**Who and why**
- A consumer appliance brand wants a robot vacuum and mop, made under contract. It is for homes with hard floors, rugs and pets, and cleans daily without supervision.
- Volume: 200,000 a year.

**Targets**
- Turns on the spot between chair legs 400 mm apart; passes under furniture 110 mm clear.
- Mass up to 4.5 kg.
- Mops a strip at least 230 mm wide in one pass.
- Keeps wet mops off rugs with 8 mm pile.
- Holds 250 ml of dust and 60 ml of water.
- Suction of 15 kPa at the fan, closed off.
- 14.4 V battery, 60 W rated power, 3 hours per charge in quiet mode.
- Crosses 20 mm door thresholds.
- Maps rooms in the dark, feels knocks and stops at stairs.
- Owner clears hair from everything that sweeps, without tools.

**Must fit our dock**
- Two sprung contacts, 38 mm either side of centre and 60 mm above the floor, at 20 V.
- Water nozzle on the centre line, 43 mm up.
- The dock empties the dust by suction from below.

**Environment and standards**
- Indoors; dust, hair and spilt water.
- Battery to IEC 62133-2.

**Cost and maker**
- Factory cost up to $150.
- The maker is a plastics moulder with a hand assembly line. Its moulds can use sliding cores but no folding ones. Labour is the tight resource, so parts should go in along straight lines.

---

**Sharing out a 400 mm circle**

I start with the floor plan, because everything wants the same floor. A D-shaped body would sweep corners better, but its corners swing out when it turns. At a 400 mm turning circle a round body uses the space best. I make it 353 mm wide over the bumper and 350 mm long, with the drive wheels on either side of the middle.

For mopping, a dragged cloth is cheap but hardly scrubs. I choose two spinning pads, 131.6 mm across and 132 mm apart, so they wipe 263 mm. They fill the rear underside. The vacuum roller goes just ahead of the axle, the battery ahead of that, and a caster at the front. A side brush at the front right sweeps dirt inward.

The dust bin could slide out at the rear, but the pads, their drives and the dock connections are there. I put it in the middle, under a lid: shallow above the roller and deep behind it. The path from roller to bin is then short, and the fan sits directly behind the filter.

Mapping in the dark points to a lidar. Its turret brings the height to 96.5 mm, over a body of 79.5 mm. The turret's cap rocks onto a switch, so furniture that is too low is felt.

**Wheels that reach down**

The robot weighs 3.9 kg, or 38 N. I allow a fifth of that as drag on carpet, 7.7 N. Each wheel is rated at 0.2 N m on a 35 mm radius, which gives 5.7 N, or 11.4 N for the pair. At 0.3 m/s each wheel delivers 0.2 × 8.6 = 1.7 W, so a 6 W brushed motor with 55:1 spur gearing is ample.

A fixed axle would hang in the air as soon as the belly rides on a threshold. Each wheel therefore sits on an arm that is also its gear case, 55 mm from pivot to axle, and can drop 28 mm. A spring pulls with 22 N at a 21 mm lever: 22 × 21 / 55 = 8 N at the tyre. That is less than the tyre normally carries, so on flat floor the arm rests on a stop in a glass-filled nylon hood.

The pads and their drives put weight behind the axle. With the tank full and the pads wet, I estimate the centre of mass at only 12 mm ahead of it. That gives 38 × 0.012 = 0.46 N m against the wheels' rated 0.4 N m when the pads are lifted. Seven stamped steel plates over the caster, about 0.4 kg, supply 3.9 N × 0.124 m = 0.48 N m, more than all of that. Without them the robot would rear. Steel is the cheapest way to get that mass into the space.

**Lifting wet pads without another motor**

A lifting motor for each pad would be simple, but adds two motors, two drivers and their wiring. The cost target speaks against that, so the spin motor does the lifting. Its worm wheel has two ramps inside. Running forward, their end walls drive a cross pin in the pad's spindle. Running backward, a one-way clutch holds the spindle and the ramps raise it 10 mm in a third of a turn.

A pad pressed down with 3 N, at a friction of 0.5 and a mean radius of 44 mm, needs 0.07 N m. I rate the drive at 0.2 N m for dried stains. At 200 rpm that is 4.2 W; with the worm at about 57% efficiency the motor gives 7.4 W of its 9 W. The clutch holds 0.34 N m.

**Roller and air**

The roller's housing floats on two arms, sinking 2.3 mm and rising 5.3 mm, so it follows floor and carpet. It needs 0.05 N m at 1,250 rpm, or 6.5 W, and uses the same 9 W motor as the mops. Rubber bellows join the moving throat to the fixed bin. The guard beneath comes off by pinching two latches, and the roller follows.

The fan is bought complete, at 40 W and 18.5 kPa. A magnetic flap in the bin lets air in when the dock sucks the dust out.

**A bumper that feels from the side**

The bumper is a half ring with 4 mm of travel, and light barriers trip after 1 mm. Pegs below it run in V-shaped windows in the chassis, so a sideways knock also pushes it to the rear. The pegs have to enter from underneath, so they belong to a separate strip, screwed on after the bumper.

**What 200,000 a year asks of the shapes**

Nearly everything is injection moulded. The chassis is one ABS piece with a 3 mm floor. Its walls taper by 0.6° and its tall screw bosses are cored, so they don't sink. The bumper's inside is formed by one slide that draws to the rear. Two small slides form the groove in the side brush's drive. No part is meant to need a folding core; the moulder has yet to confirm that. The bin is clear polycarbonate, so the dust shows.

The spur gears' cases are acetal, the worm gears' glass-filled nylon. In the wheel and roller trains, acetal gears alternate with nylon ones, because unlike plastics wear better together. Motor pinions are sintered steel, worms turned brass and axles headed stainless steel. The side brush reuses the wheels' first two gear stages, which saves moulds. Motors, lidar, pump, sensors, bearings and the protected battery pack are bought.

**Wires and assembly**

One board lies across the front with sockets round its edge. Leads to the rear run over the wheel hoods, below the top cover. Each wheel's lead has a 50 mm loop at the pivot. Two hoses run from the pump to nozzles over the pads.

The chassis takes caster, weights and floor sensors first, then brush drive, roller housing, wheels, mop drives, duct, fan, tank, board and lidar. Most go straight down. Shell, bin and top follow, then bumper, battery and bottom cover. Roller, guard, brush and pads go on from below. With the side brush pulled off, nine screws in the cover give access to the battery.

**Check against the brief**

- Turning circle: met. The pads' outer edges sweep 362 mm; the bristles reach further but bend.
- Height: met, 96.5 mm. Mass: met, 3.9 kg.
- Mopping width: met, 263 mm. Rugs: the 10 mm of lift clears the pile by 2 mm; driving off a rug, its backing adds to the pile, and one over 2 mm thick brings the pile up to the wet pads. That needs steeper ramps and a higher recess over the pads, then a test.
- Dust: about 300 ml inside the bin; how much of it fills before the inlet chokes is to be tested. Water: met, about 75 ml.
- Suction: at the fan, not yet shown with the pads up, where an estimate is only 2% over and must be measured; missed when mopping. It reaches 18.5 kPa at its full 40 W, and about 18.5 × (30/40)^⅔ = 15.3 kPa at the 30 W it gets with the pads up, but only 18.5 × (20/40)^⅔ = 11.7 kPa at the 20 W it gets when mopping. There it needs a better fan, or some 9 W saved elsewhere: does your figure apply to mopping too? With a blocked inlet, the bin's flap should open at about 8 kPa, so the floor never sees the full figure.
- Battery voltage: met, 14.4 V.
- Rated power: not yet shown, as the estimates are only 1 W under the limit, with the controller holding the fan to 20 W when mopping and to 30 W with the pads up; both totals are to be measured, and any excess saved outside the fan. With their gears' losses, roller, mops and wheels ask 7 + 5 + 4 = 16 W of their motors, which draw 27 W for it at about 60% efficiency. The side brush takes 1 W. Lidar, pump, obstacle sensor and computer take at most the 10 W of the 5 V supply, or 11 W from the battery. With the fan at 20 that makes 59 W. With the pads up, mops and pump rest: 18 + 1 + 10 + 30 = 59 W. The fan's full 40 W would make these totals 79 and 69 W.
- Three hours: missed at the loads above. The pack holds 14.4 × 5.2 = 75 Wh, so the average must stay at 25 W. Even without the fan, mopping takes 27 + 1 + 11 = 39 W, or 1.9 hours, and 29 W remain with the pads up. Quiet mode needs slower drives, a pack of larger cells in a larger bay, or both, and then a run-down test.
- Thresholds: missed for square edges of 20 mm, as the bumper's foot is 16 mm up. Sloped ones are to be tested. Square ones need a new nose before release, with bumper, cover edge and the chassis floor over it more than 20 mm up, and an underside sloped to lift the small caster wheel; the climb is then to be tested. The model doesn't have this nose yet. Do you need square ones, or are sloped ones enough?
- Mapping and knocks: to be tested.
- Stairs: to be tested. The front sensors look down 24 mm ahead of the caster, which leaves 0.08 s at full speed. None looks down at the rear, so the robot may only reverse over floor that it has just crossed.
- Hair: met for the roller and the side brush. A screw in the brush would need a tool, so it snaps onto its drive with two nylon fingers, 2.4 mm wide and 1.2 mm thick. Each springs out 0.28 mm over a length of 5 mm, which takes 3 × 1,500 × 0.35 × 0.28 / 5³ = 3.5 N. With 45° ramps and a friction of 0.3, the brush comes off at 2 × 3.5 × 1.3 / 0.7 = 13 N, an easy pull by hand. Whether it stays on over rugs has to be tested.
- Dock: contacts met by position, 38 mm off centre and 60 mm up, and so is the nozzle, 43 mm up; charging from 20 V and emptying to be tested.
- Dust and spilt water: to be tested.
- Battery standard: to be certified with the pack.
- Cost: not costed; parts and labour are to be priced against the $150 before release. Lifting by the spin motors, shared motors and gears, and steel ballast serve it.

Some weak spots stay open. The wheels' peak torque, 0.6 N m each, would rear the robot with its pads up, so the controller then holds each wheel to its rated 0.2 N m: 0.4 N m for the pair, against the 0.46 N m that keeps the nose down. On a slope even that may rear it; how much lower the limit must be there is to be tested. Only the hub's rim keeps hair from the axle; if trials show it winding up there, the hub needs a felt ring. The roller has no speed sensor, so a jam shows only in its motor's current.

design.py (build123d, millimetres) builds the pieces and their assembly, and ends with product, the parts list, where each made piece names the folder of its shop programs. Its other words: bodies: what moves as one, the first standing still; joins: how the copies of a body hold; joints: a tree, each at 0 in the pose drawn; stops: copies that meet at the end of a range; couples: gears, screws, belts and cables; followers: pushed along until they touch; rolls: how it runs on the floor; springs: their two ends; cables: drawn only; order: each copy with the way it comes from, and how far; show: about six seconds of the product at work; along: threaded on before the wire is fixed; bends: pressed aside as the other moves; limbs: a latch, tab or flap that bends as part of its piece; yearly: how many are made in a year; spec: the ratings, loads, sizes and flows of such a product; drives: what moves each axis. Part 1 of 4:

FILE: design.py
"""Robot vacuum and mop with lidar, floating roller and two lifting, spinning pads. The front is toward -y, the robot's left toward +x."""

import math
from functools import cache

from build123d import *


# ---- Moulding and screws
DRAFT = 0.6
SLOPE = math.tan(math.radians(DRAFT))
PILOT, CLEAR = 2.3, 3.3  # for the 2.9 thread-forming screw
SMALL_PILOT, SMALL_CLEAR = 1.7, 2.5  # for the 2.2 screw
SIDES, NAMES = (1, -1), ("left", "right")

# ---- Body
HEIGHT, TOP, SKIN = 96.5, 79.5, 3
UNDER_TOP = TOP - SKIN
BELLY, BELLY_WALL = 10, 2.8
BELLY_FLAT_R, BELLY_SLOPE, BELLY_FRONT_R, BELLY_END = 150, 0.33, 163.2, 94
SOLE, DECK = 20, 23  # the chassis floor, below and above
FRONT_R, DECK_R, WALL, RIM_TOP = 163.5, 170.2, 3, 72
SHELL_R, SHELL_FOOT, SHELL_LIP_R, SHOULDER = 173.5, 19, 168.8, 18
TOP_FRONT_R, LEDGE_R, SKIRT, LEDGE = 162, 167.7, 73.5, 75.2
SHELL_LUGS, LUG_R, LUG_Z, LUG_THICK = (108, 138, 222, 252), 163.5, 71, 2.5
PANEL_HALF, PANEL_TOP, PORT_Y = 60, 73, 163
RIM_DIP = (21, 154, 1.3)  # round the nub on the rear rim: half width, where it starts, depth
VENT_X, VENT_Z, VENT_PITCH, VENTS, FLUTE_END = (67, 85), 33, 5.4, 8, 60
CONTACT_A, CONTACT_Z, CONTACT_R, CONTACT, CONTACT_TAB = 12.8, 60, 172.7, (25, 18, 0.4), (5, 4.2)
REFILL_Z, BEACON_Z = 43, 60
TOP_SCREWS, TOWER_TOP = [(s * x, y) for x, y in ((86, -134.2), (134, 95), (38, 158.5)) for s in SIDES], 68
BELLY_SCREWS = [(-64, -116), (64, -116), (112.5, -88), (-57, -50.5), (57, -50.5), (-100, 28), (0, 32), (-151.5, 42), (151.5, 42)]

# ---- Bumper
BUMPER_R, BEAD_R, BUMPER_IN, BUMPER_LIP_R = 175.4, 176.5, 172.4, 167
BUMPER_FOOT, STRIP_FOOT, STRIP_IN, BUMPER_END, BUMPER_TRAVEL = 23, 16, 168.3, 10, 4
STRIP_SCREW_R, STRIP_SCREWS = 171, [s * a for a in (13.6, 28.7, 57, 86) for s in SIDES]
WINDOW, WINDOW_Y, WINDOW_Z = (61, 28), -165, 48
SIDE_WINDOW, SIDE_WINDOW_A, SIDE_WINDOW_Z = (17, 35), -78, 52
GUIDE_X, GUIDE_Y, TAB_A, TAB_Z = 156.3, -22, 36, (18.1, 19.9)
GUIDE_D, SIDE_FLOAT = 3, 2.5  # the pegs, and how far the bumper gives sideways
PUSH_X, PUSH_Z, PUSH_Y = 70, 45, (-155, -139)  # return springs
BUFFER = (39.6, -157.7)
FEELER_X, FEELER_Y, FEELER_Z, FEELER_HOLES = 45, -143, 46, 6.5  # light barriers for the bumper
BEAM_Y, BEAM_Z, BUMPER_TRIP = -151, 51, 1  # their beams, and the travel after which the flags break them
FEELER_SCREWS = [(s * FEELER_X + FEELER_HOLES / 2, FEELER_Y) for s in SIDES]

# ---- Top: turret, keys, lid, bin
TURRET_Y, TURRET_R, TURRET_RIM, TURRET_HOLE_R, COLLAR_R = -53, 36.5, 86, 39.5, 50
LIDAR_Z, LIDAR_SCREW_R, LIDAR_SCREWS, LIDAR_MOTOR = (66, 71), 44, (25, -25, 125, -125), (-48, -24)
CAP_FOOT, CAP_HINGE, CAP_TILT = 74, (31, -97), 1.4  # the cap rocks on two pins ahead of it
CAP_SPRING_X, CAP_SWITCH = 45, (-46.6, -36, 66.2)
KEY_Y, KEY_X, KEYS, KEY_SWITCH = -129, 14, (65, 19), 5
LID_FRONT, LID_BACK, LID_HALF, LID_WALL, RECESS = -43, 93, 132, 2.5, 76.5
LID_EDGE = [(0, LID_BACK), (84, 85), (121, 53), (LID_HALF, 5), (114, -35), (91, LID_FRONT)]
HINGE_X, HINGE_Y, HINGE_Z, HINGE_WIDE, LID_OPEN = 63, -48.5, 75.2, 8, 95
HINGE_RIBS, HINGE_RIB = 4, (1.1, 3)  # thick, high
SCOOP_BACK, SCOOP_FLOOR, SCOOP_SLOPE = 102, 74.5, 35  # the hollow for a finger behind the lid
BIN_HALF, BIN_FRONT, BIN_BACK, BIN_STEP, BIN_RIM, BIN_WALL = 106, -8, 63, 27.4, 74.4, 2.2
BIN_BOW = (27, 15, -2.4)  # the front wall steps back round the turret's collar: half widths, and y
BIN_CORNERS = [(BIN_HALF, 40), (78, BIN_BACK), (-61, BIN_BACK), (-BIN_HALF, 36)]
FILTER_X, FILTER_HIGH, FILTER_DEEP = (-59, 76), 38, 12
FILTER_TAB, FILTER_ARM, FILTER_BAR = (20, 4, 1.8), (14, 1.1, 1.3), (2, 1.2)  # pull tab: wide, high, thick; spring arms: wide, thick, slit; bars of the grid: wide, thick
FLAP, FLAP_Z = (24, 34), 49
ROOF = 52  # of the battery bay and the roller bay
BELLOWS_TOP = ROOF + 0.8
BIN_SHELF, DUCT_FRONT = BELLOWS_TOP + 2, BIN_BACK + 1.6
THROAT, THROAT_TOP, THROAT_FOOT, INLET_COLLAR = (-69, -17, 2, 18), 34, 5, 5  # beside the well of the bin's latch

# ---- Gears: (module, pinion's teeth, wheel's teeth)
SHIFT, BACKLASH = 0.3, 0.1
STAGE_1, STAGE_2 = (0.5, 14, 52), (0.6, 12, 50)
WHEEL_TRAIN = (STAGE_1, STAGE_2, (0.8, 11, 39))  # 55:1
BRUSH_TRAIN = (STAGE_1, STAGE_2, (0.8, 11, 30))  # 42:1
ROLLER_TRAIN = ((0.5, 14, 58), (0.8, 14, 24))  # 7.1:1
CASE_FLOOR, CASE_RIM, CASE_WALL, CASE_LID = 1.8, 13.4, 1.4, 1.6
LEVELS = ((2.2, 4.8), (5.1, 8.5), (8.9, 13.1))
MOTOR_D, MOTOR_LONG, MOTOR_SCREW, SHAFT_D, MOTOR_BOSS = 24.4, 30.8, 8.5, 2, 6.3  # the 370 can
FLAT_MOTOR_LONG, FLAT_MOTOR_SCREW = 12.5, 6  # the 300 can


def shafts(train):
    """Where the shafts of a train stand along its case, from the motor's on."""
    return [sum(m * (a + b) / 2 for m, a, b in train[:k]) for k in range(len(train) + 1)]


# ---- Wheels
TRACK, AXLE_Y, TYRE_D, TYRE_WIDE, LUGS, HUB_R = 244, 1.5, 70, 17, 22, 29.5
ARM_X, PIVOT_Z, DROP = 131.5, 39, 28
ARM = shafts(WHEEL_TRAIN)[-1]
ARM_R = (15, 18.7)
ARM_REST = math.degrees(math.asin((PIVOT_Z - TYRE_D / 2) / ARM))
ARM_SWING = math.degrees(math.asin((PIVOT_Z - TYRE_D / 2 + DROP) / ARM)) - ARM_REST
PIVOT_Y = AXLE_Y - ARM * math.cos(math.radians(ARM_REST))
ARM_SCREWS, ARM_EYE = [(-9.5, 0), (44.8, 16.2), (44.8, -16.2)], (0, 21)
SLEEVE_R, SLEEVE_LONG, STUB_R = 13.9, 25, 3
INNER_SADDLE, OUTER_SADDLE = (107, 110), (149, 152)
WELL_X, WELL_Y = (111, 134, 148.6), (-47.2, 19, 42)
HOOD_Z, HOOD_SCREWS = (71.2, 73), [(124, -74), (153, 28), (137, 51)]
SPRING_X, SPRING_Z, ANCHOR_Y, ANCHOR_D = 143.4, 60, 45.3, 4.6
SPRING_END = ANCHOR_Y - ANCHOR_D / 2
DROP_SWITCH, DROP_FIN = (134.9, PIVOT_Y + 7.1, 64.8), 22  # a fin on the arm presses it in the last 3.5 of the drop
AXLE_D, AXLE_END_D, AXLE_Z, AXLE_SEATS = 5, 4.5, (-16.2, 13), (-8.5, -0.3)
CASTER_Y, CASTER_WELL_R, CASTER_D, CASTER_WIDE, TRAIL = -132, 24.5, 24, 21, 9.5
CASTER_ROOF, STEM_D, STEM_Z, CLIP_Z, CLIP_GROOVE = 32, 4, (25.5, 49), 46.1, (3.2, 0.65)
WEIGHT, WEIGHT_Y, WEIGHT_Z, WEIGHT_PLATES = (58, 43, 3), -122.5, CASTER_ROOF + 2.6, 7
WEIGHT_BORE, WEIGHT_SCREWS = 9, [(s * 22, -107.5) for s in SIDES]

# ---- Roller and side brush
ROLLER_Y, ROLLER_D, ROLLER_X, ROLLER_FINS, ROLLER_TWIST, CORE_D, CORE_WALL = -19, 36, (-89, 80), 6, 120, 22, 3
ROLLER_Z, VAULT_R, HOUSING_WALL, ROLLER_WALL_Y = ROLLER_D / 2, 19, 1.6, 2
FRAME_X, FRAME_Y, FRAME_Z = (-105, 91), (-40.5, 21), (9, 16.6)
FRAME_STEP_X, FRAME_STEP = (-91, 81), 4.5  # its ends are shorter than its middle
GUARD_END, GUARD_Z, MOUTH_Y = 105, (3.2, 4.9), (-31.6, -3.3)
GUARD_TEETH, GUARD_STUDS, GUARD_LATCHES, GUARD_HOOKS = (-58, -22.5, 13.5, 49), (-70, -29.5, 19, 59.5), (-49.5, 38.5), (-40, 31)
LATCH_Y, LATCH_LEGS, LATCH_LEG, LATCH_TOP, LATCH_LEDGE, BARB = (16.4, 20.8), (4.7, 9.8), 1.8, 23, 11.5, 0.7  # the guard's hairpin latches; legs from the middle of their windows
FLOAT_Y, FLOAT_Z, FLOAT_ARMS, FLOAT_DROP, FLOAT_SWING = -85, 15, (-64, 89.3), 2, 4.6  # the roller sinks 2.3 and rises 5.3
FLOAT_ARM_TOP, FLOAT_STOPS = 22.5, (-78, -5, 45)
ROLLER_LEAN, ROLLER_RIM, ROLLER_LEVELS = 11, 10.1, ((2.1, 6.1), (6.4, 9.4))
ROLLER_CASE_SCREWS = [(28.5, 15.2), (28.5, -15.2), (-15.8, 0)]
BAY_X, BAY_Y = 107, (-43, 24)
BRUSH_AT, BRUSH_R, BRUSH_ARMS, DISH_R, DISH = (-115, -92), 73, (-13, 70), 50, 6.3
BRUSH_CASE_A, BRUSH_CASE_Z = 149, 40.5
BRUSH_CASE_SCREWS, BRUSH_EARS = [(-9.5, 0), (45.5, 16), (45.5, -16)], [(-18.3, 0), (37, 22)]

# ---- Mops
MOP_X, MOP_Y, MOP_D, MOP_HUB_D, MOP_PILE, MOP_LIFT = 66, 96, 131.6, 34, 5, 10
WORM_MODULE, WORM_TEETH, WORM_D, WORM_Z, WORM_X = 0.8, 40, 8, 37, (-11, -7, 7, 16.5)
WORM_Y = (WORM_MODULE * WORM_TEETH + WORM_D) / 2
MOTOR_PLATE = (28, 12, 1.5)
MOP_MOTOR_X, MOP_CASE_A, MOP_EARS = 19, 45, [(27, 2.8), (27, 37.2), (-22.4, 4)]
SPINDLE_D, SPINDLE_Z, HEX, STEM_TOP, RAMP_TURN = 12, (10, 46), 8, 22, 120
MOP_REACH, MOP_EAR = 1.5, 1.8  # how far the pad can follow the floor down; a gearbox's ear
PIN_Z, REACH_TURN = WORM_Z + MOP_REACH, RAMP_TURN * MOP_REACH / MOP_LIFT
MOP_BEARINGS, MOP_DOME, DRIP = (26, 43), 70, (58, 122)
CLUTCH, CLUTCH_PIN_Z, SEAL = (4, 8, 6), (40.2, 56.4), (11.9, 18.4, 1.5)  # bore, outside and height of the one-way clutch; its pin; the felt seal likewise
CARRIER_Z, CARRIER_SEAT, CARRIER_EAR = (48.6, 58), 53.4, (9, 4)  # the clutch's carrier, its seat for the spring, and reach and width of its ears
LIFT_SENSOR_Z = MOP_DOME + 1.6

# ---- Inside
BATTERY_X, BATTERY_Y, BATTERY = (-58, 84), (-96.5, -56.5), (137, 37, 37)
PLUG_BAY, PLUG_ROOF, PACK_SOCKET = (55, 83, -112.5), 38, (70.5, -107.8)  # the battery is plugged in from below, beside its bay
FAN_Y, FAN_Z, FAN_R, FAN_EARS, FAN_EAR_Z = 104.5, (42.8, 70.5), 29.5, [(-35, 94), (35, 94), (33, 122)], 50
DUCT_BACK, DUCT_TOP, TUNNEL_HALF, TUNNEL_TOP, DUCT_EARS = 73.8, 63.2, 23, 40, [(-29, 81), (29, 81), (-29, 116)]
SILL = DECK + 5.2
TANK_EDGE, TANK_RIM, TANK_EARS = [(59, 134.8), (59, 141), (42, 150.5), (26, 156.5)], 71.8, [(54, 150.5), (-54, 150.5)]
TANK_WALL, TANK_OUTLET = 1.4, (42, 131, 27.4)
OVERFLOW, OVERFLOW_D, OVERFLOW_Z, LEVEL_X = (36, 141.5), (4, 6.6), (19.5, 70.3), 52  # the standpipe: place, bore and outside, foot and mouth; the level sensor
SPIGOT, REFILL_D, PUMP_SLEEVE = (3, 1), (7, 5), (15.8, 19, 10)  # the 2 x 3 silicone hose is stretched over it; the valve in panel and tank; bore, outside and height
PUMP_AT, SPEAKER_AT, FOAM_A = (85, 132), (104, -102), 206.5
SPEAKER_GRILLE = ((5, 6), (10, 12))  # radius and count of each ring of holes
CAMERA_EARS, CAMERA_Z = [(32, -151), (-32, -151)], 37
BOARD_Z, BOARD_THICK = 62, 1.6
BOARD_EDGE = [(42, -144), (50, -136), (76, -136), (76, -125), (100, -120), (100, -74), (62, -74), (62, -95), (56, -101)]
BOARD_SCREWS = [(s * x, y) for x, y in ((34, -139), (40, -106), (82, -86)) for s in SIDES]
CLIFFS, CLIFF, CLIFF_SEAT, CLIFF_NECK_X = [(154.5, 18.5), (154.5, -18.5), (155, 64.5), (155, -64.5)], (23, 11), 17.6, 8
CARPET_AT, CARPET_D, SENSOR_NECK = (-35.5, -127.5), 13, (5.5, 9)  # the neck sits in a hole of the deck that passes its plug
ANTENNA_A = (-43.5, -34.5)
PLUGS = {  # the mouth of each socket on the board's edge, and the way it faces in degrees from the front
    "battery": (70.5, -74, 180), "fan": (-70.5, -74, 180), "dock": (-100, -88, 270), "pump": (100, -88, 90), "roller": (62, -91, 270),
    "side brush": (-70, -136, 0), "speaker": (70, -136, 0), "lidar": (29, -101, 180), "carpet": (-30, -101, 180), "obstacle": (0, -144, 0),
    **{f"{side} {name}": (s * x, y, s * a) for s, side in zip(SIDES, NAMES)
       for name, x, y, a in (("wheel", 90, -74, 180), ("mop", 100, -101.5, 90), ("side cliff", 100, -113.5, 90), ("front cliff", 61.5, -136, 0), ("bumper", 50, -101, 180))},
}


# ======== Sketches and features


def polar(r, a):
    """The point at r, a degrees from the front toward the left."""
    return r * math.sin(math.radians(a)), -r * math.cos(math.radians(a))


def moved(points, dx=0, dy=0):
    return [(x + dx, y + dy, *rest) for x, y, *rest in points]


def both(points):
    """Half an outline, and its mirror image in x."""
    return [*points, *[(-x, *rest) for x, *rest in reversed(points) if x]]


def outline(*corners):
    """A face through the corners (x, y), or (x, y, radius)."""
    if sum(a[0] * b[1] - a[1] * b[0] for a, b in zip(corners, corners[1:] + corners[:1])) < 0:
        corners = corners[::-1]
    face = Face(Wire.make_polygon([c[:2] for c in corners]))
    for x, y, *r in corners:
        if r and r[0]:
            face = face.fillet_2d(r[0], [min(face.vertices(), key=lambda v: math.hypot(v.X - x, v.Y - y))])
    return face


def rect(x0, x1, y0, y1, r=0):
    return outline((x0, y0, r), (x1, y0, r), (x1, y1, r), (x0, y1, r))


def pane(wide, high, r=0, x=0, y=0):
    return rect(x - wide / 2, x + wide / 2, y - high / 2, y + high / 2, r)


def disc(d, x=0, y=0):
    return Face(Wire.make_circle(d / 2, Plane((x, y, 0))))


def discs(d, points):
    return [disc(d, *p[:2]) for p in points]


def hexagon(across):
    return outline(*[polar(across / math.sqrt(3), 60 * k) for k in range(6)])


def sector(r0, r1, a0, a1):
    arc = lambda r: Edge.make_three_point_arc(*[polar(r, a) for a in (a0, (a0 + a1) / 2, a1)])
    return Face(Wire([arc(r1), Edge.make_line(polar(r1, a1), polar(r0, a1)), arc(r0), Edge.make_line(polar(r0, a0), polar(r1, a0))]))


def hull(circles, grow=0):
    """The outline round circles (x, radius) that stand in a row along x."""
    circles = [(x, r + grow) for x, r in circles]
    leans = [math.pi, *[math.acos((r0 - r1) / (x1 - x0)) for (x0, r0), (x1, r1) in zip(circles, circles[1:])], 0]
    on = lambda c, a: (c[0] + c[1] * math.cos(a), c[1] * math.sin(a))
    edges = [Edge.make_three_point_arc(*[on(circles[0], a) for a in (leans[1], math.pi, -leans[1])]),
             Edge.make_three_point_arc(*[on(circles[-1], a) for a in (leans[-2], 0, -leans[-2])])]
    for s in SIDES:
        edges += [Edge.make_line(on(p, s * a), on(q, s * a)) for p, q, a in zip(circles, circles[1:], leans[1:])]
        edges += [Edge.make_three_point_arc(*[on(c, s * t) for t in (a, (a + b) / 2, b)]) for c, a, b in zip(circles[1:-1], leans[1:], leans[2:])]
    return Face(Wire(edges))


def teeth(module, count, shift, gap_behind=False, backlash=BACKLASH):
    """A 20 degree involute gear with a tooth toward +x, or with a gap toward -x."""
    pitch, angle = module * count / 2, math.radians(20)
    base, tip, root = pitch * math.cos(angle), pitch + module * (1 + shift), pitch - module * (1.25 - shift)
    involute = lambda r: math.tan(math.acos(base / r)) - math.acos(base / r)
    thick = module * (math.pi / 2 + 2 * shift * math.tan(angle)) - backlash / 2
    half = lambda r: thick / (2 * pitch) + involute(pitch) - involute(max(r, base))
    foot, step = max(base, root), 2 * math.pi / count
    at = lambda r, a: (r * math.cos(a), r * math.sin(a))
    edges = []
    for k in range(count):
        a = k * step + gap_behind * (math.pi + step / 2)
        for s in SIDES:
            edges.append(Edge.make_three_point_arc(*[at(r, a + s * half(r)) for r in (foot, 0.55 * foot + 0.45 * tip, tip)]))
            if foot > root:
                edges.append(Edge.make_line(at(root, a + s * half(root)), at(foot, a + s * half(foot))))
        edges.append(Edge.make_line(at(tip, a - half(tip)), at(tip, a + half(tip))))
        edges.append(Edge.make_line(at(root, a + half(root)), at(root, a + step - half(root))))
    return Face(Wire(edges))


def blocks(sketch, z0, z1, draft=None, on=Plane.XY):
    """The sketch, true at z0, drawn to z1 and narrowing by the draft. Walls up to 3 high need none."""
    draft = (DRAFT if abs(z1 - z0) > 3.01 else 0) if draft is None else draft
    solids = []
    for face in [f for s in (sketch if isinstance(sketch, list) else [sketch]) for f in s.faces()]:
        solid = Solid.extrude(face.translate((0, 0, z0)), (0, 0, z1 - z0))
        if draft:
            walls = [f for f in solid.faces() if abs(f.normal_at().Z) < 0.5]
            solid = solid.draft(walls, Plane((0, 0, z0), z_dir=(0, 0, z1 - z0)), draft)
        solids.append(solid.moved(on.location))
    return solids


def block(sketch, z0, z1, draft=None, on=Plane.XY):
    return blocks(sketch, z0, z1, draft, on)[0]


def pad(sketch, z0, z1, draft=None, on=Plane.XY):
    add(blocks(sketch, z0, z1, draft, on))


def pocket(sketch, z0, z1, draft=None, on=Plane.XY):
    add(blocks(sketch, z0, z1, draft, on), mode=Mode.SUBTRACT)


def holes(d, points, z0, z1, on=Plane.XY):
    pocket(discs(d, points), z0, z1, 0, on)


def turned(*profile, at=(0, 0), arc=None):
    """A solid of revolution about z from its profile (radius, z); arc: from and to, in degrees from the front."""
    a0, a1 = arc or (90, 450)
    face = outline(*profile).moved(Plane.XZ.location).rotate(Axis.Z, a0 - 90)
    return Solid.revolve(face, a1 - a0, Axis.Z).translate((*at, 0))


def ring(inner, outer, z0, z1):
    return turned((inner / 2, z0), (outer / 2, z0), (outer / 2, z1), (inner / 2, z1))


def lofted(*sections, on=Plane.XY):
    """A ruled loft through (sketch, z) sections."""
    return Solid.make_loft([s.outer_wire().translate((0, 0, z)) for s, z in sections], ruled=True).moved(on.location)


def facing(a, r=0, z=0):
    """An upright plane that looks outward at a degrees from the front."""
    return Plane((*polar(r, a), z), x_dir=(*polar(1, a + 90), 0), z_dir=(*polar(1, a), 0))


ALONG_X = Plane.YZ  # sketched in y and z
TO_FRONT = Plane.XZ  # sketched in x and z; its depth is -y


def towers(spots, deep=8.5):
    """Screw bosses (x, y, foot, top) on a floor; tall ones are cored from below."""
    wide = lambda foot, top: (7.2 if top - foot > 13 else 6.2) + 2 * SLOPE * (top - foot)
    add([block(disc(wide(foot, top), x, y), foot, top) for x, y, foot, top in spots])
    cores = [block(disc(wide(foot, top) - 3.6, x, y), foot - WALL, top - deep - 1.5) for x, y, foot, top in spots if top - foot > 13]
    add(cores + [block(disc(PILOT, x, y), top, top - deep, 0) for x, y, foot, top in spots], mode=Mode.SUBTRACT)


def saddle(y, z, r, half, foot):
    """A rib from foot to z with a half-round seat of radius r at (y, z)."""
    lean = SLOPE * abs(z - foot)
    return outline((y - half - lean, foot), (y + half + lean, foot), (y + half, z), (y - half, z)) - disc(2 * r, y, z)


def rib_across(profile, x0, x1, foot, tip):
    """A profile in y and z as a rib between x0 and x1, thinning from its foot to its tip."""
    return block(profile, min(x0, x1) - 1, max(x0, x1) + 1, 0, ALONG_X) & block(rect(min(x0, x1), max(x0, x1), -200, 200), foot, tip, DRAFT)


def spot(place, x=0, y=0, z=0):
    return tuple((place * Location((x, y, z))).position)


# ======== Where the modules stand


def arm_place(s):
    """A wheel's gear case: x from the pivot to the axle, z outward."""
    a = math.radians(ARM_REST)
    return Plane((s * ARM_X, PIVOT_Y, PIVOT_Z), x_dir=(0, math.cos(a), -math.sin(a)), z_dir=(s, 0, 0)).location


def mop_place(s):
    return Location((s * MOP_X, MOP_Y, 0), (0, 0, -MOP_CASE_A if s > 0 else 180 + MOP_CASE_A))


def worm_place(s):
    """The mop motor's face; z runs along its shaft."""
    return mop_place(s) * Plane((MOP_MOTOR_X, s * WORM_Y, WORM_Z), x_dir=(0, -s, 0), z_dir=(-1, 0, 0)).location


BRUSH_CASE = Location((*BRUSH_AT, BRUSH_CASE_Z), (0, 0, BRUSH_CASE_A)) * Location((-shafts(BRUSH_TRAIN)[-1], 0, 0), (180, 0, 0))
ROLLER_CASE = Plane((FRAME_X[1], ROLLER_Y, ROLLER_Z), x_dir=(0, *polar(1, ROLLER_LEAN)), z_dir=(1, 0, 0)).location * Location((-shafts(ROLLER_TRAIN)[-1], 0, 0))
ROLLER = Plane((0, ROLLER_Y, ROLLER_Z), x_dir=(0, 1, 0), z_dir=(1, 0, 0)).location
FLAP_PLANE = Plane(((BIN_CORNERS[0][0] + BIN_CORNERS[1][0]) / 2, (BIN_CORNERS[0][1] + BIN_CORNERS[1][1]) / 2, FLAP_Z), x_dir=(-28, 23, 0), z_dir=(23, 28, 0))
LIDAR_POSTS = moved([polar(LIDAR_SCREW_R, a) for a in LIDAR_SCREWS], 0, TURRET_Y)
MOP_POSTS = [spot(mop_place(s), x, s * y)[:2] for s in SIDES for x, y in MOP_EARS]
BRUSH_POSTS = [spot(BRUSH_CASE, *p)[:2] for p in BRUSH_EARS]
CLIFF_PLACES = [Location((*polar(r, a), 0), (0, 0, a + turn)) for (r, a), turn in zip(CLIFFS, (0, 180, 180, 0))]
CLIFF_NECKS = [place * Location((CLIFF_NECK_X, 0, 0)) for place in CLIFF_PLACES]
CLIFF_LEADS = [spot(place)[:2] for place in CLIFF_NECKS]


def arm_flank(y, swing=0):
    """How high the upper flank of a wheel's gear case stands at y; with swing, where its lower flank crosses the height y."""
    taper = math.asin((ARM_R[1] - ARM_R[0]) / ARM)
    if swing:
        a = math.radians(ARM_REST + swing) + taper
        return PIVOT_Y + (PIVOT_Z - y - ARM_R[0] / math.cos(a)) / math.tan(a)
    a = math.radians(ARM_REST) - taper
    return PIVOT_Z + ARM_R[0] / math.cos(a) - (y - PIVOT_Y) * math.tan(a)


def floated(y, z, angle):
    """Where a point of the roller's housing lies when that has risen by the angle."""
    a, dy, dz = math.radians(angle), y - FLOAT_Y, z - FLOAT_Z
    return FLOAT_Y + dy * math.cos(a) - dz * math.sin(a), FLOAT_Z + dy * math.sin(a) + dz * math.cos(a)


def belly_at(x, y):
    return BELLY + BELLY_SLOPE * max(0, math.hypot(x, y) - BELLY_FLAT_R)


def belly_seat(x, y):
    """Where a screw's head bears in the bottom cover."""
    return round(belly_at(x, y) + 2.6, 1)


# ======== Body


def bin_outline(grow=0):
    (x0, y0), (x1, y1), (x2, y2), (x3, y3) = BIN_CORNERS
    g, c = grow, grow * 0.35
    wide, narrow, y = BIN_BOW
    bow = [(-wide + c, BIN_FRONT - g), (-narrow + c, y - g), (narrow - c, y - g), (wide - c, BIN_FRONT - g)]
    return outline((-BIN_HALF - g, BIN_FRONT - g), *bow, (BIN_HALF + g, BIN_FRONT - g), (x0 + g, y0 + c), (x1 + c, y1 + g), (x2 - c * 0.8, y2 + g), (x3 - g, y3 + c * 1.6))


def wheel_opening(s, front, arm_front):
    (x0, x1, x2), (_, y1, y2) = WELL_X, WELL_Y
    nose = [(x0, front, 4), (x2, front, 4)] if front == arm_front else [(x0, front), (ARM_X - 0.5, front), (ARM_X - 0.5, arm_front), (x2, arm_front)]
    return outline(*[(s * x, *rest) for x, *rest in (*nose, (x2, y1, 4), (x1, y1), (x1, y2, 2), (x0, y2, 2))])


def partition(*points, thick=2.6):
    """A wall along the points, in plan."""
    return Face(Wire.make_polygon(points, close=False).offset_2d(thick / 2)) if len(points) > 2 else pane(math.dist(*points), thick).moved(
        Location(((points[0][0] + points[1][0]) / 2, (points[0][1] + points[1][1]) / 2), math.degrees(math.atan2(points[1][1] - points[0][1], points[1][0] - points[0][0]))))


BATTERY_BAY, ROLLER_BAY = rect(*BATTERY_X, *BATTERY_Y, 2), rect(-BAY_X, BAY_X, *BAY_Y, 2)
DOCK_CATCH, RIB_X = (5.8, 164, SOLE - 4.5), 48
SOCKET_BODY, SWITCH_BODY = (10, 5.5), (12.8, 5.8)
ARM_TUNNEL = floated(BAY_Y[0], FLOAT_ARM_TOP, FLOAT_SWING)[1] + 0.7


def guide_window(x):
    """A V round one of the bumper's pegs: its flanks turn a knock from the side into travel to the rear."""
    r = GUIDE_D / 2 + 0.1
    tip, half = GUIDE_Y - r * math.sqrt(2), r + SIDE_FLOAT
    return outline((x, tip, r), (x + half, tip + half), (x + half, GUIDE_Y + r + BUMPER_TRAVEL + 0.5, 1), (x - half, GUIDE_Y + r + BUMPER_TRAVEL + 0.5, 1), (x - half, tip + half))


def make_chassis():
    rib_foot = BELLY + BELLY_WALL + 0.2
    with BuildPart() as chassis:
        pad(disc(2 * FRONT_R) + (disc(2 * DECK_R) & rect(-200, 200, SHOULDER + 3, 200)), SOLE, DECK)
        # battery bay, roller bay and bin well
        pad([rect(BATTERY_X[0] - WALL, BATTERY_X[1] + WALL, BATTERY_Y[0] - WALL, BATTERY_Y[1] + WALL, 4), rect(-BAY_X - 2.6, BAY_X + 2.6, BAY_Y[0] - WALL, BAY_Y[1] + 2.4)], DECK, ROOF)
        pad(bin_outline(3.2), DECK, BIN_RIM - 0.5)
        for s in SIDES:  # wheel wells
            (x0, x1), y = OUTER_SADDLE, WELL_Y[2] + 0.3
            pad(outline(*[(s * x, y) for x, y in ((BIN_HALF + 0.4, 35), (BIN_HALF + 3.4, 35), (BIN_HALF + 3.4, y), (x0, y), (x0, -44), (x1, -44), (x1, y + WALL), (BIN_HALF - 1 - 2 * s, y + WALL))]), DECK, HOOD_Z[0])
            pad(pane(7.6, 6.5, 0, s * HOOD_SCREWS[2][0], y + 5), DECK, HOOD_Z[0] - 0.5)
            pocket(pane(9.6, 8, 0, s * SPRING_X, ANCHOR_Y - 0.6), HOOD_Z[0], SPRING_Z - 5)
        # rims and partitions
        front_rim = lambda *spans: [sector(FRONT_R - WALL - 0.2, FRONT_R - 0.1, *a) for a in spans]
        pad(front_rim((33.8, 64), (-44, -33.8), (-64, -58), (85, 96), (-96, -85)), DECK, RIM_TOP)
        pad([sector(SHELL_LIP_R - WALL - 0.6, SHELL_LIP_R - 0.4, *a) for a in ((108, 133.5), (226.5, 252), (213, 217.5))], DECK, TOWER_TOP - 0.5)
        pad([partition((BATTERY_X[1] + 1, -82), (126, -82)), partition((RIB_X, -98), (RIB_X, -114), (84.5, -114), (84.5, -131), thick=2.8)], DECK, BOARD_Z - 10)
        pad(rect(PLUG_BAY[0] - 2.6, PLUG_BAY[1] + 2.9, PLUG_BAY[2] - 1, BATTERY_Y[0]), DECK, PLUG_ROOF + 2)
        ties = [((44.4, 75), (44.4, 108)), (HOOD_SCREWS[2], (134, 95)), ((150.5, 43.8), polar(LUG_R, SHELL_LUGS[0])), *[((151, y), (161, y)) for y in (-12, 2, 13)], ((131, 70), (151.6, 70))]
        pad([partition((s * x0, y0), (s * x1, y1)) for s in SIDES for (x0, y0), (x1, y1) in ties], DECK, BOARD_Z)
        pad(partition((-42, 117.6), (-48, 121), (-59, 127.6), (-74, 128), (-91, 140), thick=3), DECK, RIM_TOP)  # leads the exhaust to the foam
        pad([partition((x, BATTERY_Y[1] + 1), (x, BAY_Y[0] - 1), thick=2.2) for x in (-45, -15, 15, 45)], DECK, ROOF - 2)
        ribs = [((s * RIB_X, FEELER_Y + 1), (s * RIB_X, -99)) for s in SIDES] + [((s * 20, -117), (s * RIB_X, -117)) for s in SIDES] + [((0, -99), (0, -106))]
        pad([partition(*rib, thick=2.2) for rib in ribs], DECK, DECK + 11)
        pad(sector(LIDAR_SCREW_R - 1.3, LIDAR_SCREW_R + 1.3, LIDAR_SCREWS[1], 74).translate((0, TURRET_Y)), ROOF, LIDAR_Z[0] - 0.2)  # keeps spilt water off the board
        # seats of the turret cap's spring and switch
        seat, (x, y, z) = CAP_FOOT - BUMPER_SPRING[2], CAP_SWITCH
        pad(pane(2.6, 9, 0, CAP_SPRING_X, TURRET_Y), DECK, seat)
        pad(pane(1.8, 4.8, 0, CAP_SPRING_X, TURRET_Y), seat, seat + 3)
        pad(rect(x - 8, x + 5, y - 4.4, y + 4.4), ROOF, z + 1.5)
        pad(rect(x + 4, x + 7.9, y - 4.4, y + 4.4), ROOF, LIDAR_Z[0] - 0.2)
        pocket(pane(*[size - 0.04 for size in SWITCH_BODY], 0, x, y), z + 1.5, z - 1.5)
        pocket(rect(x - 5.9, x + 9, y - 1.5, y + 1.5), z, ROOF)
        pocket(bin_outline(0.6), BIN_RIM, ROOF)
        pocket(bin_outline(0.37) & rect(-120, 120, BAY_Y[1] + 2.6, 80), ROOF + 0.2, DECK)
        pad(rect(BATTERY_X[0], PLUG_BAY[0] - 1, BATTERY_Y[0] - 2.3, BATTERY_Y[0], 0) + rect(-50, 50, BATTERY_Y[1], BATTERY_Y[1] + 2.3) + rect(-50, 50, BAY_Y[1] + 0.2, BAY_Y[1] + 2.5), SOLE, rib_foot)
        pocket(BATTERY_BAY, SOLE, BELLY + BELLY_WALL + BATTERY[2])
        pocket(ROLLER_BAY, SOLE, ROOF - WALL)
        pocket(rect(*PLUG_BAY, BATTERY_Y[0] + 1), SOLE, PLUG_ROOF)
        pocket(pane(*SOCKET_BODY, 0, *PACK_SOCKET), PLUG_ROOF, PLUG_ROOF + 2)
        y, z = floated(ROLLER_Y, ROLLER_Z, FLOAT_SWING)
        pad([pane(2.2, 14, 0, x, y) for x in FLOAT_STOPS], ROOF - WALL, z + VAULT_R + HOUSING_WALL)  # the roller housing's upper stops
        middle = sum(BATTERY_X) / 2, sum(BATTERY_Y) / 2
        grips = [pane(2, 2.4, 0, middle[0] + x, middle[1] + s * (BATTERY[1] / 2 + 1.2)) for s in SIDES for x in (-38, 0, 38)]
        pad(grips + [pane(3.4, 2, 0, middle[0] + s * (BATTERY[0] / 2 + 1.7), middle[1]) for s in SIDES], ROOF - 2, SOLE + 0.5, 0.5)
        pocket(outline((50, -47), (94, -47), (94, -50), (114, -50), (114, -33.5), (106, -33.5), (106, -11.5), (50, -11.5)), ROOF + 0.1, DECK)  # hatch for the roller's drive
        pocket(outline((-12, ROOF + 5), (-9.7, ROOF), (-8.6, ROOF - WALL - 0.1), (-12, ROOF - WALL - 0.1)), 58, 105, 0, ALONG_X)
        pocket(rect(-114, -93, -50, -33.5), ROOF + 0.1, DECK)  # room for the right wheel's motor
        pad([rect(x - 4.4, x + 4.4, FLOAT_Y + 4, BAY_Y[0] - 0.1) for x in FLOAT_ARMS], DECK, ARM_TUNNEL + 2.4)  # tunnels over the roller housing's arms
        pocket([rect(x - 2, x + 2, FLOAT_Y + 7, BAY_Y[0] + 1) for x in FLOAT_ARMS], SOLE, ARM_TUNNEL)
        pocket(rect(FILTER_X[0] - 1.5, FILTER_X[1] + 1.5, BIN_BACK - 1, BIN_BACK + 6), BIN_RIM, SILL)  # the duct's mouth
        pocket(rect(FILTER_X[0] - 0.9, FILTER_X[1] + 0.9, BIN_BACK - 1, DUCT_FRONT + 0.1), SILL, DECK + 2.3)
        guide = outline((BAY_Y[1] + 1, DECK), (BIN_STEP - 0.05, DECK), (BIN_STEP - 0.3, ROOF - 6), (BAY_Y[1] + 2.2, ROOF - 1), (BAY_Y[1] + 1, ROOF - 1))
        add([rib_across(guide, x - 1.2, x + 1.2, DECK, ROOF) for x in FILTER_X])  # they hold the bin back against the filter's gasket
        pocket(pane(FLAP[0], 9, y=-2).moved(Location((*tuple(FLAP_PLANE.origin)[:2], 0), (0, 0, 140.6))), BIN_RIM, FLAP_Z - FLAP[1] / 2)  # air for the dock's emptying
        pocket(rect(-11, 11, BIN_BOW[2] - 5, BIN_BOW[2]), BIN_RIM, BIN_RIM - 5)  # room for the bin's latch
        pocket(rect(THROAT[0] - 1.3, THROAT[1] + 1.3, THROAT[2] - 1.3, THROAT[3] + 1.3, 1.5), ROOF - WALL, ROOF)
        pocket([wheel_opening(s, WELL_Y[0] - 1, arm_flank(DECK, ARM_SWING)) for s in SIDES], SOLE, DECK)
        for s in SIDES:  # pivot seats and spring posts
            add(rib_across(saddle(PIVOT_Y, PIVOT_Z, SLEEVE_R + 0.1, 16.5, DECK), *[s * x for x in INNER_SADDLE], DECK, PIVOT_Z))
            add(rib_across(saddle(PIVOT_Y, PIVOT_Z, STUB_R + 0.1, 6.3, DECK), *[s * x for x in OUTER_SADDLE], DECK, PIVOT_Z))
        pad(discs(ANCHOR_D + 2 * SLOPE * (SPRING_Z - 4 - DECK), [(s * SPRING_X, ANCHOR_Y) for s in SIDES]), DECK, HOOD_Z[0] - 0.2)  # the hood keeps the hook on it
        # the bumper's buffers, spring seats, sensor posts and guide windows
        pad([pane(3.4, 7, 0, s * BUFFER[0], BUFFER[1] + 3.48) for s in SIDES], DECK, DECK + 7)
        pad([rect(s * PUSH_X - 6.4, s * PUSH_X + 6.4, PUSH_Y[1] - 4, PUSH_Y[1] + 2.6) for s in SIDES], DECK, PUSH_Z + 4.5)
        pocket([rect(s * PUSH_X - 4, s * PUSH_X + 4, PUSH_Y[1] - 6, PUSH_Y[1] + 0.05) for s in SIDES], PUSH_Z + 4.5, DECK)
        pad([pane(10.5, 3.2, 0, s * FEELER_X, FEELER_Y) for s in SIDES], DECK, FEELER_Z)
        pad(discs(5.2, FEELER_SCREWS), DECK, FEELER_Z)
        pad(discs(2, moved(FEELER_SCREWS, -FEELER_HOLES)), FEELER_Z, FEELER_Z + 2)
        holes(SMALL_PILOT, FEELER_SCREWS, FEELER_Z - 6, FEELER_Z)
        pocket([guide_window(s * GUIDE_X) for s in SIDES], SOLE, DECK)
        # caster well
        r = CASTER_WELL_R
        add(turned((0, SOLE), (r + 0.1, SOLE), (r + 0.17, 15.8), (r + 2.3, 15.8), (r + 2.4, SOLE), (r + 2.6, DECK), (r + 2.45, CASTER_ROOF + 2.6), (4.2, CASTER_ROOF + 2.6), (4.05, CLIP_Z - 0.1), (0, CLIP_Z - 0.1), at=(0, CASTER_Y)))
        add(turned((0, SOLE), (r + 0.1, SOLE), (r - 0.05, CASTER_ROOF), (2.2, CASTER_ROOF), (2.05, CLIP_Z), (0, CLIP_Z), at=(0, CASTER_Y)), mode=Mode.SUBTRACT)
        # bosses for the modules
        towers([(x, y, ROOF if x > 0 and y > BATTERY_Y[0] else DECK, BOARD_Z) for x, y in BOARD_SCREWS] + [(*p, ROOF, LIDAR_Z[0]) for p in LIDAR_POSTS]
               + [(s * x, y, DECK, HOOD_Z[0]) for s in SIDES for x, y in HOOD_SCREWS] + [(*p, DECK, WORM_Z - MOP_EAR) for p in MOP_POSTS]
               + [(*p, DECK, BRUSH_CASE_Z - CASE_FLOOR) for p in BRUSH_POSTS] + [(*p, DECK, CAMERA_Z) for p in CAMERA_EARS]
               + [(*p, DECK, FAN_EAR_Z) for p in FAN_EARS] + [(*p, DECK, TUNNEL_TOP - 2) for p in DUCT_EARS] + [(*p, DECK, TANK_RIM) for p in TANK_EARS]
               + [(*polar(LUG_R, a), DECK, LUG_Z) for a in SHELL_LUGS])
        towers([(*p, DECK, WEIGHT_Z) for p in WEIGHT_SCREWS], deep=11.6)
        pad(discs(11.2, TOP_SCREWS), SOLE, TOWER_TOP)
        pocket(discs(7.2, TOP_SCREWS), SOLE, TOWER_TOP - 2)
        holes(CLEAR, TOP_SCREWS, TOWER_TOP - 2, TOWER_TOP)
        add([block(disc(6.4, x, y), SOLE, belly_seat(x, y) + 1.6) for x, y in BELLY_SCREWS] + [block(disc(5.5, x, y), DECK, DECK + 2.5) for x, y in BELLY_SCREWS if abs(x) > BELLY_FLAT_R])
        add([block(disc(PILOT, x, y), BELLY, belly_seat(x, y) + 8.7, 0) for x, y in BELLY_SCREWS], mode=Mode.SUBTRACT)
        for x in FLOAT_ARMS:  # forks for the roller housing
            fork = saddle(FLOAT_Y, FLOAT_Z, 2.1, 4.5, SOLE) + [rect(FLOAT_Y + s * 3.3 - 1.2, FLOAT_Y + s * 3.3 + 1.2, FLOAT_Z - 2, FLOAT_Z) for s in SIDES]
            add([rib_across(fork, x + s * 1.7, x + s * 4.2, SOLE, FLOAT_Z - 2) for s in SIDES])
        # seats of pump and speaker, and the hoses' nozzles
        pad(disc(22.8, *PUMP_AT) - disc(PUMP_SLEEVE[1] - 0.6, *PUMP_AT), DECK, DECK + PUMP_SLEEVE[2])
        pad(disc(32, *SPEAKER_AT) - disc(28.1, *SPEAKER_AT), DECK, DECK + 3)
        nozzles = discs(SPIGOT[0], both([DRIP]))
        pad(nozzles, DECK, DECK + 4.5)
        pad(nozzles, SOLE, SOLE - 0.8)
        grille = [(0, 0)] + [polar(r, 360 * k / count) for r, count in SPEAKER_GRILLE for k in range(count)]
        holes(3, moved(grille, *SPEAKER_AT), SOLE, DECK)  # the sound goes down, and out through the gap over the bottom cover's edge
        # underside: the mops' sockets, drip holes and rubbing strips, the dock's catch, ways for the leads
        for s in SIDES:
            pad([sector(46, 52, a + 22, a + 98).translate((s * MOP_X, MOP_Y)) for a in (0, 120, 240)], SOLE, SOLE - 0.5)
        half, y, z = DOCK_CATCH
        pad(rect(-half - 2.2, half + 2.2, y - 2.2, DECK_R - 0.5, 1), SOLE, z)
        pocket(rect(-half, half, y, DECK_R + 1), z, SOLE)
        holes(SPIGOT[1], both([DRIP]), SOLE - 1, DECK + 4.5)
        pocket(discs(SPINDLE_D + 3, [(s * MOP_X, MOP_Y) for s in SIDES]) + [disc(14, *BRUSH_AT)], SOLE, DECK)
        holes(OVERFLOW_D[1] + 0.4, [OVERFLOW], SOLE - 1, DECK)
        pocket([pane(*SENSOR_NECK, 0.5).moved(place) for place in (*CLIFF_NECKS, Location(CARPET_AT))], SOLE, DECK)
    return chassis.part


def belly_body(lift=0):
    """The underside as a solid: flat, chamfered toward the rim, dished round the side brush."""
    z = BELLY + lift
    cone = turned((0, z), (BELLY_FLAT_R, z), (SHELL_R + 2, z + BELLY_SLOPE * (SHELL_R + 2 - BELLY_FLAT_R)), (SHELL_R + 2, 30 + lift), (0, 30 + lift))
    return cone - turned((0, z - 3), (DISH_R + 10, z - 3), (DISH_R - 21, z + DISH, 45), (0, z + DISH), at=BRUSH_AT)


def belly_outline(inset=0):
    shoulders = outline(*both([(BELLY_FRONT_R - inset - 3, 8), (SHELL_R, SHOULDER + 12 + inset), (SHELL_R, BELLY_END - inset), (MOP_X, BELLY_END - inset), (MOP_X / 4, 60 - inset)]))
    return disc(2 * (DECK_R - inset)) & shoulders

def make_bottom_cover():
    mops = [(s * MOP_X, MOP_Y) for s in SIDES]
    with BuildPart() as cover:
        pad(belly_outline() + (disc(2 * BELLY_FRONT_R) & rect(-200, 200, -200, 30)), BELLY - 1, 25, 0)
        add(belly_body(), mode=Mode.INTERSECT)
        add(belly_body(BELLY_WALL), mode=Mode.SUBTRACT)
        # the step up to the mops' recess
        for x, y in mops:
            wall = turned((MOP_D / 2 + 1, SOLE), (MOP_D / 2 + 3.2, BELLY), (MOP_D / 2 + 5.2, BELLY + 1), (MOP_D / 2 + 3, SOLE), at=(x, y))
            add(wall & belly_body(0.5) & block(belly_outline(0.3) & rect(min(0, 3 * x), max(0, 3 * x), 0, 200), 0, 30, 0))
        add([turned((0, BELLY - 1), (MOP_D / 2 + 3.6, BELLY - 1), (MOP_D / 2 + 1.2, SOLE + 1), (0, SOLE + 1), at=p) for p in mops], mode=Mode.SUBTRACT)
        # seats of screws and sensors, and pads that carry bumper and roller arms
        seats = [block(disc(10.2, x, y), BELLY + 0.5, belly_seat(x, y) + 1.6) for x, y in BELLY_SCREWS]
        seats += [block(pane(CLIFF[0] + 3, CLIFF[1] + 3.6, 1), BELLY + 0.5, CLIFF_SEAT).moved(place) for place in CLIFF_PLACES]
        seats += [block(disc(CARPET_D + 4, *CARPET_AT), BELLY + 0.5, CLIFF_SEAT), block(disc(2 * CASTER_WELL_R + 4, 0, CASTER_Y), BELLY + 0.5, 15.7)]
        seats += blocks([sector(160, 162.6, s * a - 3, s * a + 3) for s in SIDES for a in (TAB_A, 82)], BELLY + 0.5, TAB_Z[0] - 0.1)
        add([seat & belly_body(0.9) for seat in seats])
        pad([pane(9, 9, 0, x, FLOAT_Y) for x in FLOAT_ARMS], BELLY + 1.5, FLOAT_Z - 2.05)
        pocket(pane(9, 10, 0, FLOAT_ARMS[0], FLOAT_Y), FLOAT_Z, FLOAT_Z - 2.05)
        pad([pane(5, 2, 0, x, BAY_Y[0] - 3) for x in FLOAT_ARMS], BELLY + 1.5, FLOAT_Z - 2)  # the roller housing's lower stops
        ribs = [((-56, -103), (50, -103)), ((86, -103), (104, -103)), ((29, -124), (80, -124)), ((-56, -110), (-20, -110)), ((42, -103), (42, -136)), ((78, -115), (78, -124)), ((99, -47), (99, -103)),
                ((99, -62), (128, -62)), ((99, -76), (124, -76)), ((-48, -49), (48, -49)), ((-25, 39.5), (25, 39.5)), ((0, 39.5), (0, 58))]
        pad([partition(*rib, thick=1.9) for rib in ribs], BELLY + 1.5, SOLE)
        # openings
        pocket([pane(CLIFF[0], CLIFF[1] + 1.8, 1).moved(place) for place in CLIFF_PLACES], SOLE + 0.5, CLIFF_SEAT)
        pocket([wheel_opening(s, WELL_Y[0], WELL_Y[0]) for s in SIDES] + [frame_outline(GUARD_END, BAY_Y[0] - FRAME_Y[0]), disc(17, *BRUSH_AT)], BELLY - 1, SOLE, 0)
        pocket([disc(2 * CASTER_WELL_R + 0.2, 0, CASTER_Y), disc(CARPET_D + 0.3, *CARPET_AT)] + [pane(*CLIFF, 1).moved(place) for place in CLIFF_PLACES], BELLY - 1, 18)
        # bevels round the sensors' windows and the caster's well
        add([lofted((pane(CLIFF[0] + 3, CLIFF[1] + 2, 1.5), BELLY - 0.1), (pane(CLIFF[0] - 0.2, CLIFF[1] - 0.2, 1), BELLY + 4)).moved(place) for place in CLIFF_PLACES], mode=Mode.SUBTRACT)
        add([turned((0, BELLY - 0.1), (r + 1.3, BELLY - 0.1), (r - 0.2, BELLY + 1.4), (0, BELLY + 1.4), at=p) for r, p in ((CARPET_D / 2, CARPET_AT), (CASTER_WELL_R, (0, CASTER_Y)))], mode=Mode.SUBTRACT)
        add([block(disc(7, x, y), BELLY - 1, belly_seat(x, y)) for x, y in BELLY_SCREWS], mode=Mode.SUBTRACT)
        holes(CLEAR, BELLY_SCREWS, BELLY, SOLE)
        pocket(rect(-51.5, 51.5, -79.5, -47.5, 3) - discs(12, BELLY_SCREWS), BELLY, BELLY + 0.3)  # field for the rating label
        pocket(disc(32, *BRUSH_AT) - disc(29.6, *BRUSH_AT), BELLY + DISH - 2, BELLY + DISH + 0.6)  # hair trap round the brush's hub
    return cover.part


def shell_at(z):
    return SHELL_R - SLOPE * (z - SHELL_FOOT)


def vent_slots():
    return [block(rect(s * VENT_X[0], s * VENT_X[1], z - 1.45, z + 1.45, 1.2), -165, -145, DRAFT, TO_FRONT) for s in SIDES for z in vent_heights()]


def vent_heights():
    return [VENT_Z + k * VENT_PITCH for k in range(VENTS)]


SHOULDER_PLAN = [(164.2, 14.4), (170, 15.6), (171.3, 20.4), (168.6, 20.2), (167.6, 17.9), (164.2, 17.4)]


def shoulder(s, *plan):
    """The shell's end behind the bumper, from its plan at the top; it leans with the wall."""
    lean = SLOPE * (TOP - SHELL_FOOT)
    return Solid.extrude(outline(*[(s * x, y) for x, y in plan]).translate((0, 0, TOP - 1)), (s * lean, -lean, SHELL_FOOT - TOP + 1))


def panel_opening():
    return block(outline(*both([(PANEL_HALF + 0.8, 0), (PANEL_HALF, PANEL_TOP, 4)])), -180, -150, 0, TO_FRONT)


def rim_dip():
    half, y, deep = RIM_DIP
    ramp = outline((y, TOP), (SHELL_R, TOP - deep), (SHELL_R, TOP + 1), (y, TOP + 1))
    return block(ramp, -2 * half, 2 * half, 0, ALONG_X) & block(outline(*both([(half, TOP - deep - 0.5), (half + 7, TOP + 1.5)])), -y + 1, -SHELL_R - 1, 0, TO_FRONT)


def make_side_shell():
    end = math.degrees(math.asin(SHOULDER / SHELL_R))
    start = math.degrees(math.asin((VENT_X[1] - 3) / SHELL_R))
    with BuildPart() as shell:
        add(turned((SHELL_R - SKIN, SHELL_FOOT), (SHELL_R, SHELL_FOOT), (shell_at(TOP), TOP, 3.6), (SHELL_LIP_R + 0.1, TOP), (SHELL_LIP_R, UNDER_TOP), (shell_at(UNDER_TOP) - SKIN - 0.6, UNDER_TOP), (shell_at(UNDER_TOP) - SKIN, UNDER_TOP - 0.6), arc=(90 + end, 270 - end)))
        pocket(rect(-200, 200, 0, SHOULDER + 1), SHELL_FOOT, TOP, -DRAFT)
        add([shoulder(s, *SHOULDER_PLAN) for s in SIDES])
        add(rim_dip(), mode=Mode.SUBTRACT)
        pad(rect(-3, 3, SHELL_LIP_R + 0.2, SHELL_R - 0.7, 1), TOP - 2.9, TOP + 1.8)  # nub on the rear rim
        add(panel_opening(), mode=Mode.SUBTRACT)
        for z in vent_heights():
            r = shell_at(z)
            add([turned((r + 0.5, z - 1.9), (r + 0.5, z + 1.9), (r - 0.7, z + 0.3), (r - 0.7, z - 0.3), arc=a) for a in ((180 - FLUTE_END, 180 - start), (180 + start, 180 + FLUTE_END))], mode=Mode.SUBTRACT)
        add(vent_slots(), mode=Mode.SUBTRACT)
        pad([sector(SHELL_LIP_R, SHELL_R - 2, a - 1.6, a + 1.6) for a in SHELL_LUGS], LUG_Z + LUG_THICK, UNDER_TOP)
        pad([sector(LUG_R - 3.8, SHELL_R - 2, a - 1.6, a + 1.6) for a in SHELL_LUGS], LUG_Z, LUG_Z + LUG_THICK)  # screw tabs
        holes(CLEAR, [polar(LUG_R, a) for a in SHELL_LUGS], LUG_Z, LUG_Z + LUG_THICK)
    return shell.part


def shell_layer(outer, inner):
    """A layer of the rear wall, between two depths under its face."""
    return turned(*[(shell_at(z) - d, z) for d, z in ((inner, 0), (outer, 0), (outer, TOP), (inner, TOP))], arc=(140, 220))


CONTACT_PLANES = [facing(180 + s * CONTACT_A, CONTACT_R, CONTACT_Z) for s in SIDES]


def make_rear_panel():
    port = lambda g: outline(*both([(20 + g, 31 - g, 2), (24 + g, 68 + g, 2)]))
    with BuildPart() as panel:
        face = outline(*both([(PANEL_HALF + 0.25, SHELL_FOOT), (PANEL_HALF - 0.25, PANEL_TOP - 0.25, 4)]))
        add(shell_layer(0, SKIN + 0.1) & block(face, -150, -180, 0, TO_FRONT))
        lap = rect(-PANEL_HALF - 3.5, PANEL_HALF + 3.5, DECK + 0.3, PANEL_TOP + 2) - rect(-PANEL_HALF + 2.5, PANEL_HALF - 2.5, 0, PANEL_TOP - 2)
        add(shell_layer(SKIN, SKIN + 1.3) & block(lap, -150, -180, 0, TO_FRONT))  # welded behind the side shell
        add(block(port(1.8), -SHELL_R, -PORT_Y + 2, 2, TO_FRONT) - shell_layer(-5, 1))
        pocket(port(0), -SHELL_R - 1, -PORT_Y, 2, TO_FRONT)
        pad(rect(-22.6, 22.6, 50, 52), -PORT_Y, -SHELL_R + 3.5, 1, TO_FRONT)  # shelf between beacon and refill port
        pocket(rect(-DOCK_CATCH[0], DOCK_CATCH[0], SHELL_FOOT - 1, DECK, 0.8), -SHELL_R - 0.5, -DECK_R + 1, DRAFT, TO_FRONT)  # notch above the dock's catch
        pocket([pane(20.2, 8.2, 0, 0, BEACON_Z), disc(REFILL_D[0] - 0.4, 0, REFILL_Z)], -PORT_Y - 0.5, -PORT_Y + 2.5, 0, TO_FRONT)
        for plane in CONTACT_PLANES:
            pocket(pane(CONTACT[0] + 0.6, CONTACT[1] + 2.6, 2), 1, -CONTACT[2], 15, plane)
            pocket([pane(8, 1.6, 0, plane.origin.X, CONTACT_Z + s * (CONTACT[1] / 2 + 0.7)) for s in SIDES], -175, -160, 0, TO_FRONT)
    return panel.part


def make_charging_plate():
    wide, high, t = CONTACT
    with BuildPart() as plate:
        pad(pane(wide, high, 2), -t, 0)
        tab = outline((high / 2 - 1, 0), (high / 2 + 3 * t, 0, 3 * t), (high / 2 + 3 * t, -CONTACT_TAB[1]), (high / 2 + 2 * t, -CONTACT_TAB[1]), (high / 2 + 2 * t, -t, 2 * t), (high / 2 - 1, -t))
        with PolarLocations(0, 2):
            pad(tab, -CONTACT_TAB[0] / 2, CONTACT_TAB[0] / 2, 0, ALONG_X)
    return plate.part


def top_outline(inset=0):
    rear = disc(2 * (SHELL_LIP_R - 0.3 - inset)) & outline(*both([(150, 10 + inset), (163.6 - inset, 14 + inset), (163.9 - inset, 17.8 + inset), (168.6 - inset, 21 + inset), (180, 21 + inset), (180, 200)]))
    return rear + disc(2 * (TOP_FRONT_R - inset))


def lid_outline(grow=0):
    middle, half = (LID_FRONT + LID_BACK) / 2, (LID_BACK - LID_FRONT) / 2
    edge = [(x * (1 + grow / LID_HALF), middle + (y - middle) * (1 + grow / half)) for x, y in LID_EDGE]
    arcs = [Edge.make_three_point_arc((-edge[1][0], edge[1][1]), edge[0], edge[1])]
    for start, end in zip(edge[1:], edge[2:]):
        arcs.append(Edge.make_tangent_arc(start, arcs[-1] % 1, end))
    return Face(Wire([*arcs, *[arc.mirror(Plane.YZ) for arc in arcs[1:]], Edge.make_line(edge[-1], (-edge[-1][0], edge[-1][1]))])) - disc(2 * (COLLAR_R - grow), 0, TURRET_Y)


def key_outline(grow=0):
    half, r = math.degrees(KEYS[0] / 2 / -KEY_Y), -KEY_Y
    band = sector(r - KEYS[1] / 2 - grow, r + KEYS[1] / 2 + grow, -half - grow / 2.2, half + grow / 2.2)
    return band.fillet_2d(5 + grow, band.vertices())


def hinge_slots():
    return [rect(s * HINGE_X - HINGE_WIDE / 2 - 0.4, s * HINGE_X + HINGE_WIDE / 2 + 0.4, HINGE_Y - 2.5, LID_FRONT + 13) for s in SIDES]


HINGE_SEATS = [(s * x, y) for x, y in ((HINGE_X, HINGE_Y), CAP_HINGE) for s in SIDES]  # of the lid, and of the turret's cap
KEEPER_SCREWS = moved(HINGE_SEATS, 0, -9)
KEEPER_Z = HINGE_Z - 1.6


def finger_scoop(wall=0):
    """A crescent between the lid's rear edge and a rounder arc behind it."""
    x, y = LID_EDGE[1]
    r, run = (x ** 2 + (SCOOP_BACK - y) ** 2) / (2 * (SCOOP_BACK - y)), 1 / math.tan(math.radians(SCOOP_SLOPE))
    top, floor = TOP - wall, SCOOP_FLOOR - wall
    cone = turned((0, top), (r + wall, top), (r + wall - run * (top - floor), floor), (0, floor), at=(0, SCOOP_BACK - r))
    return cone & block(rect(-100, 100, y + 1 - wall, 120), top, floor - 1)
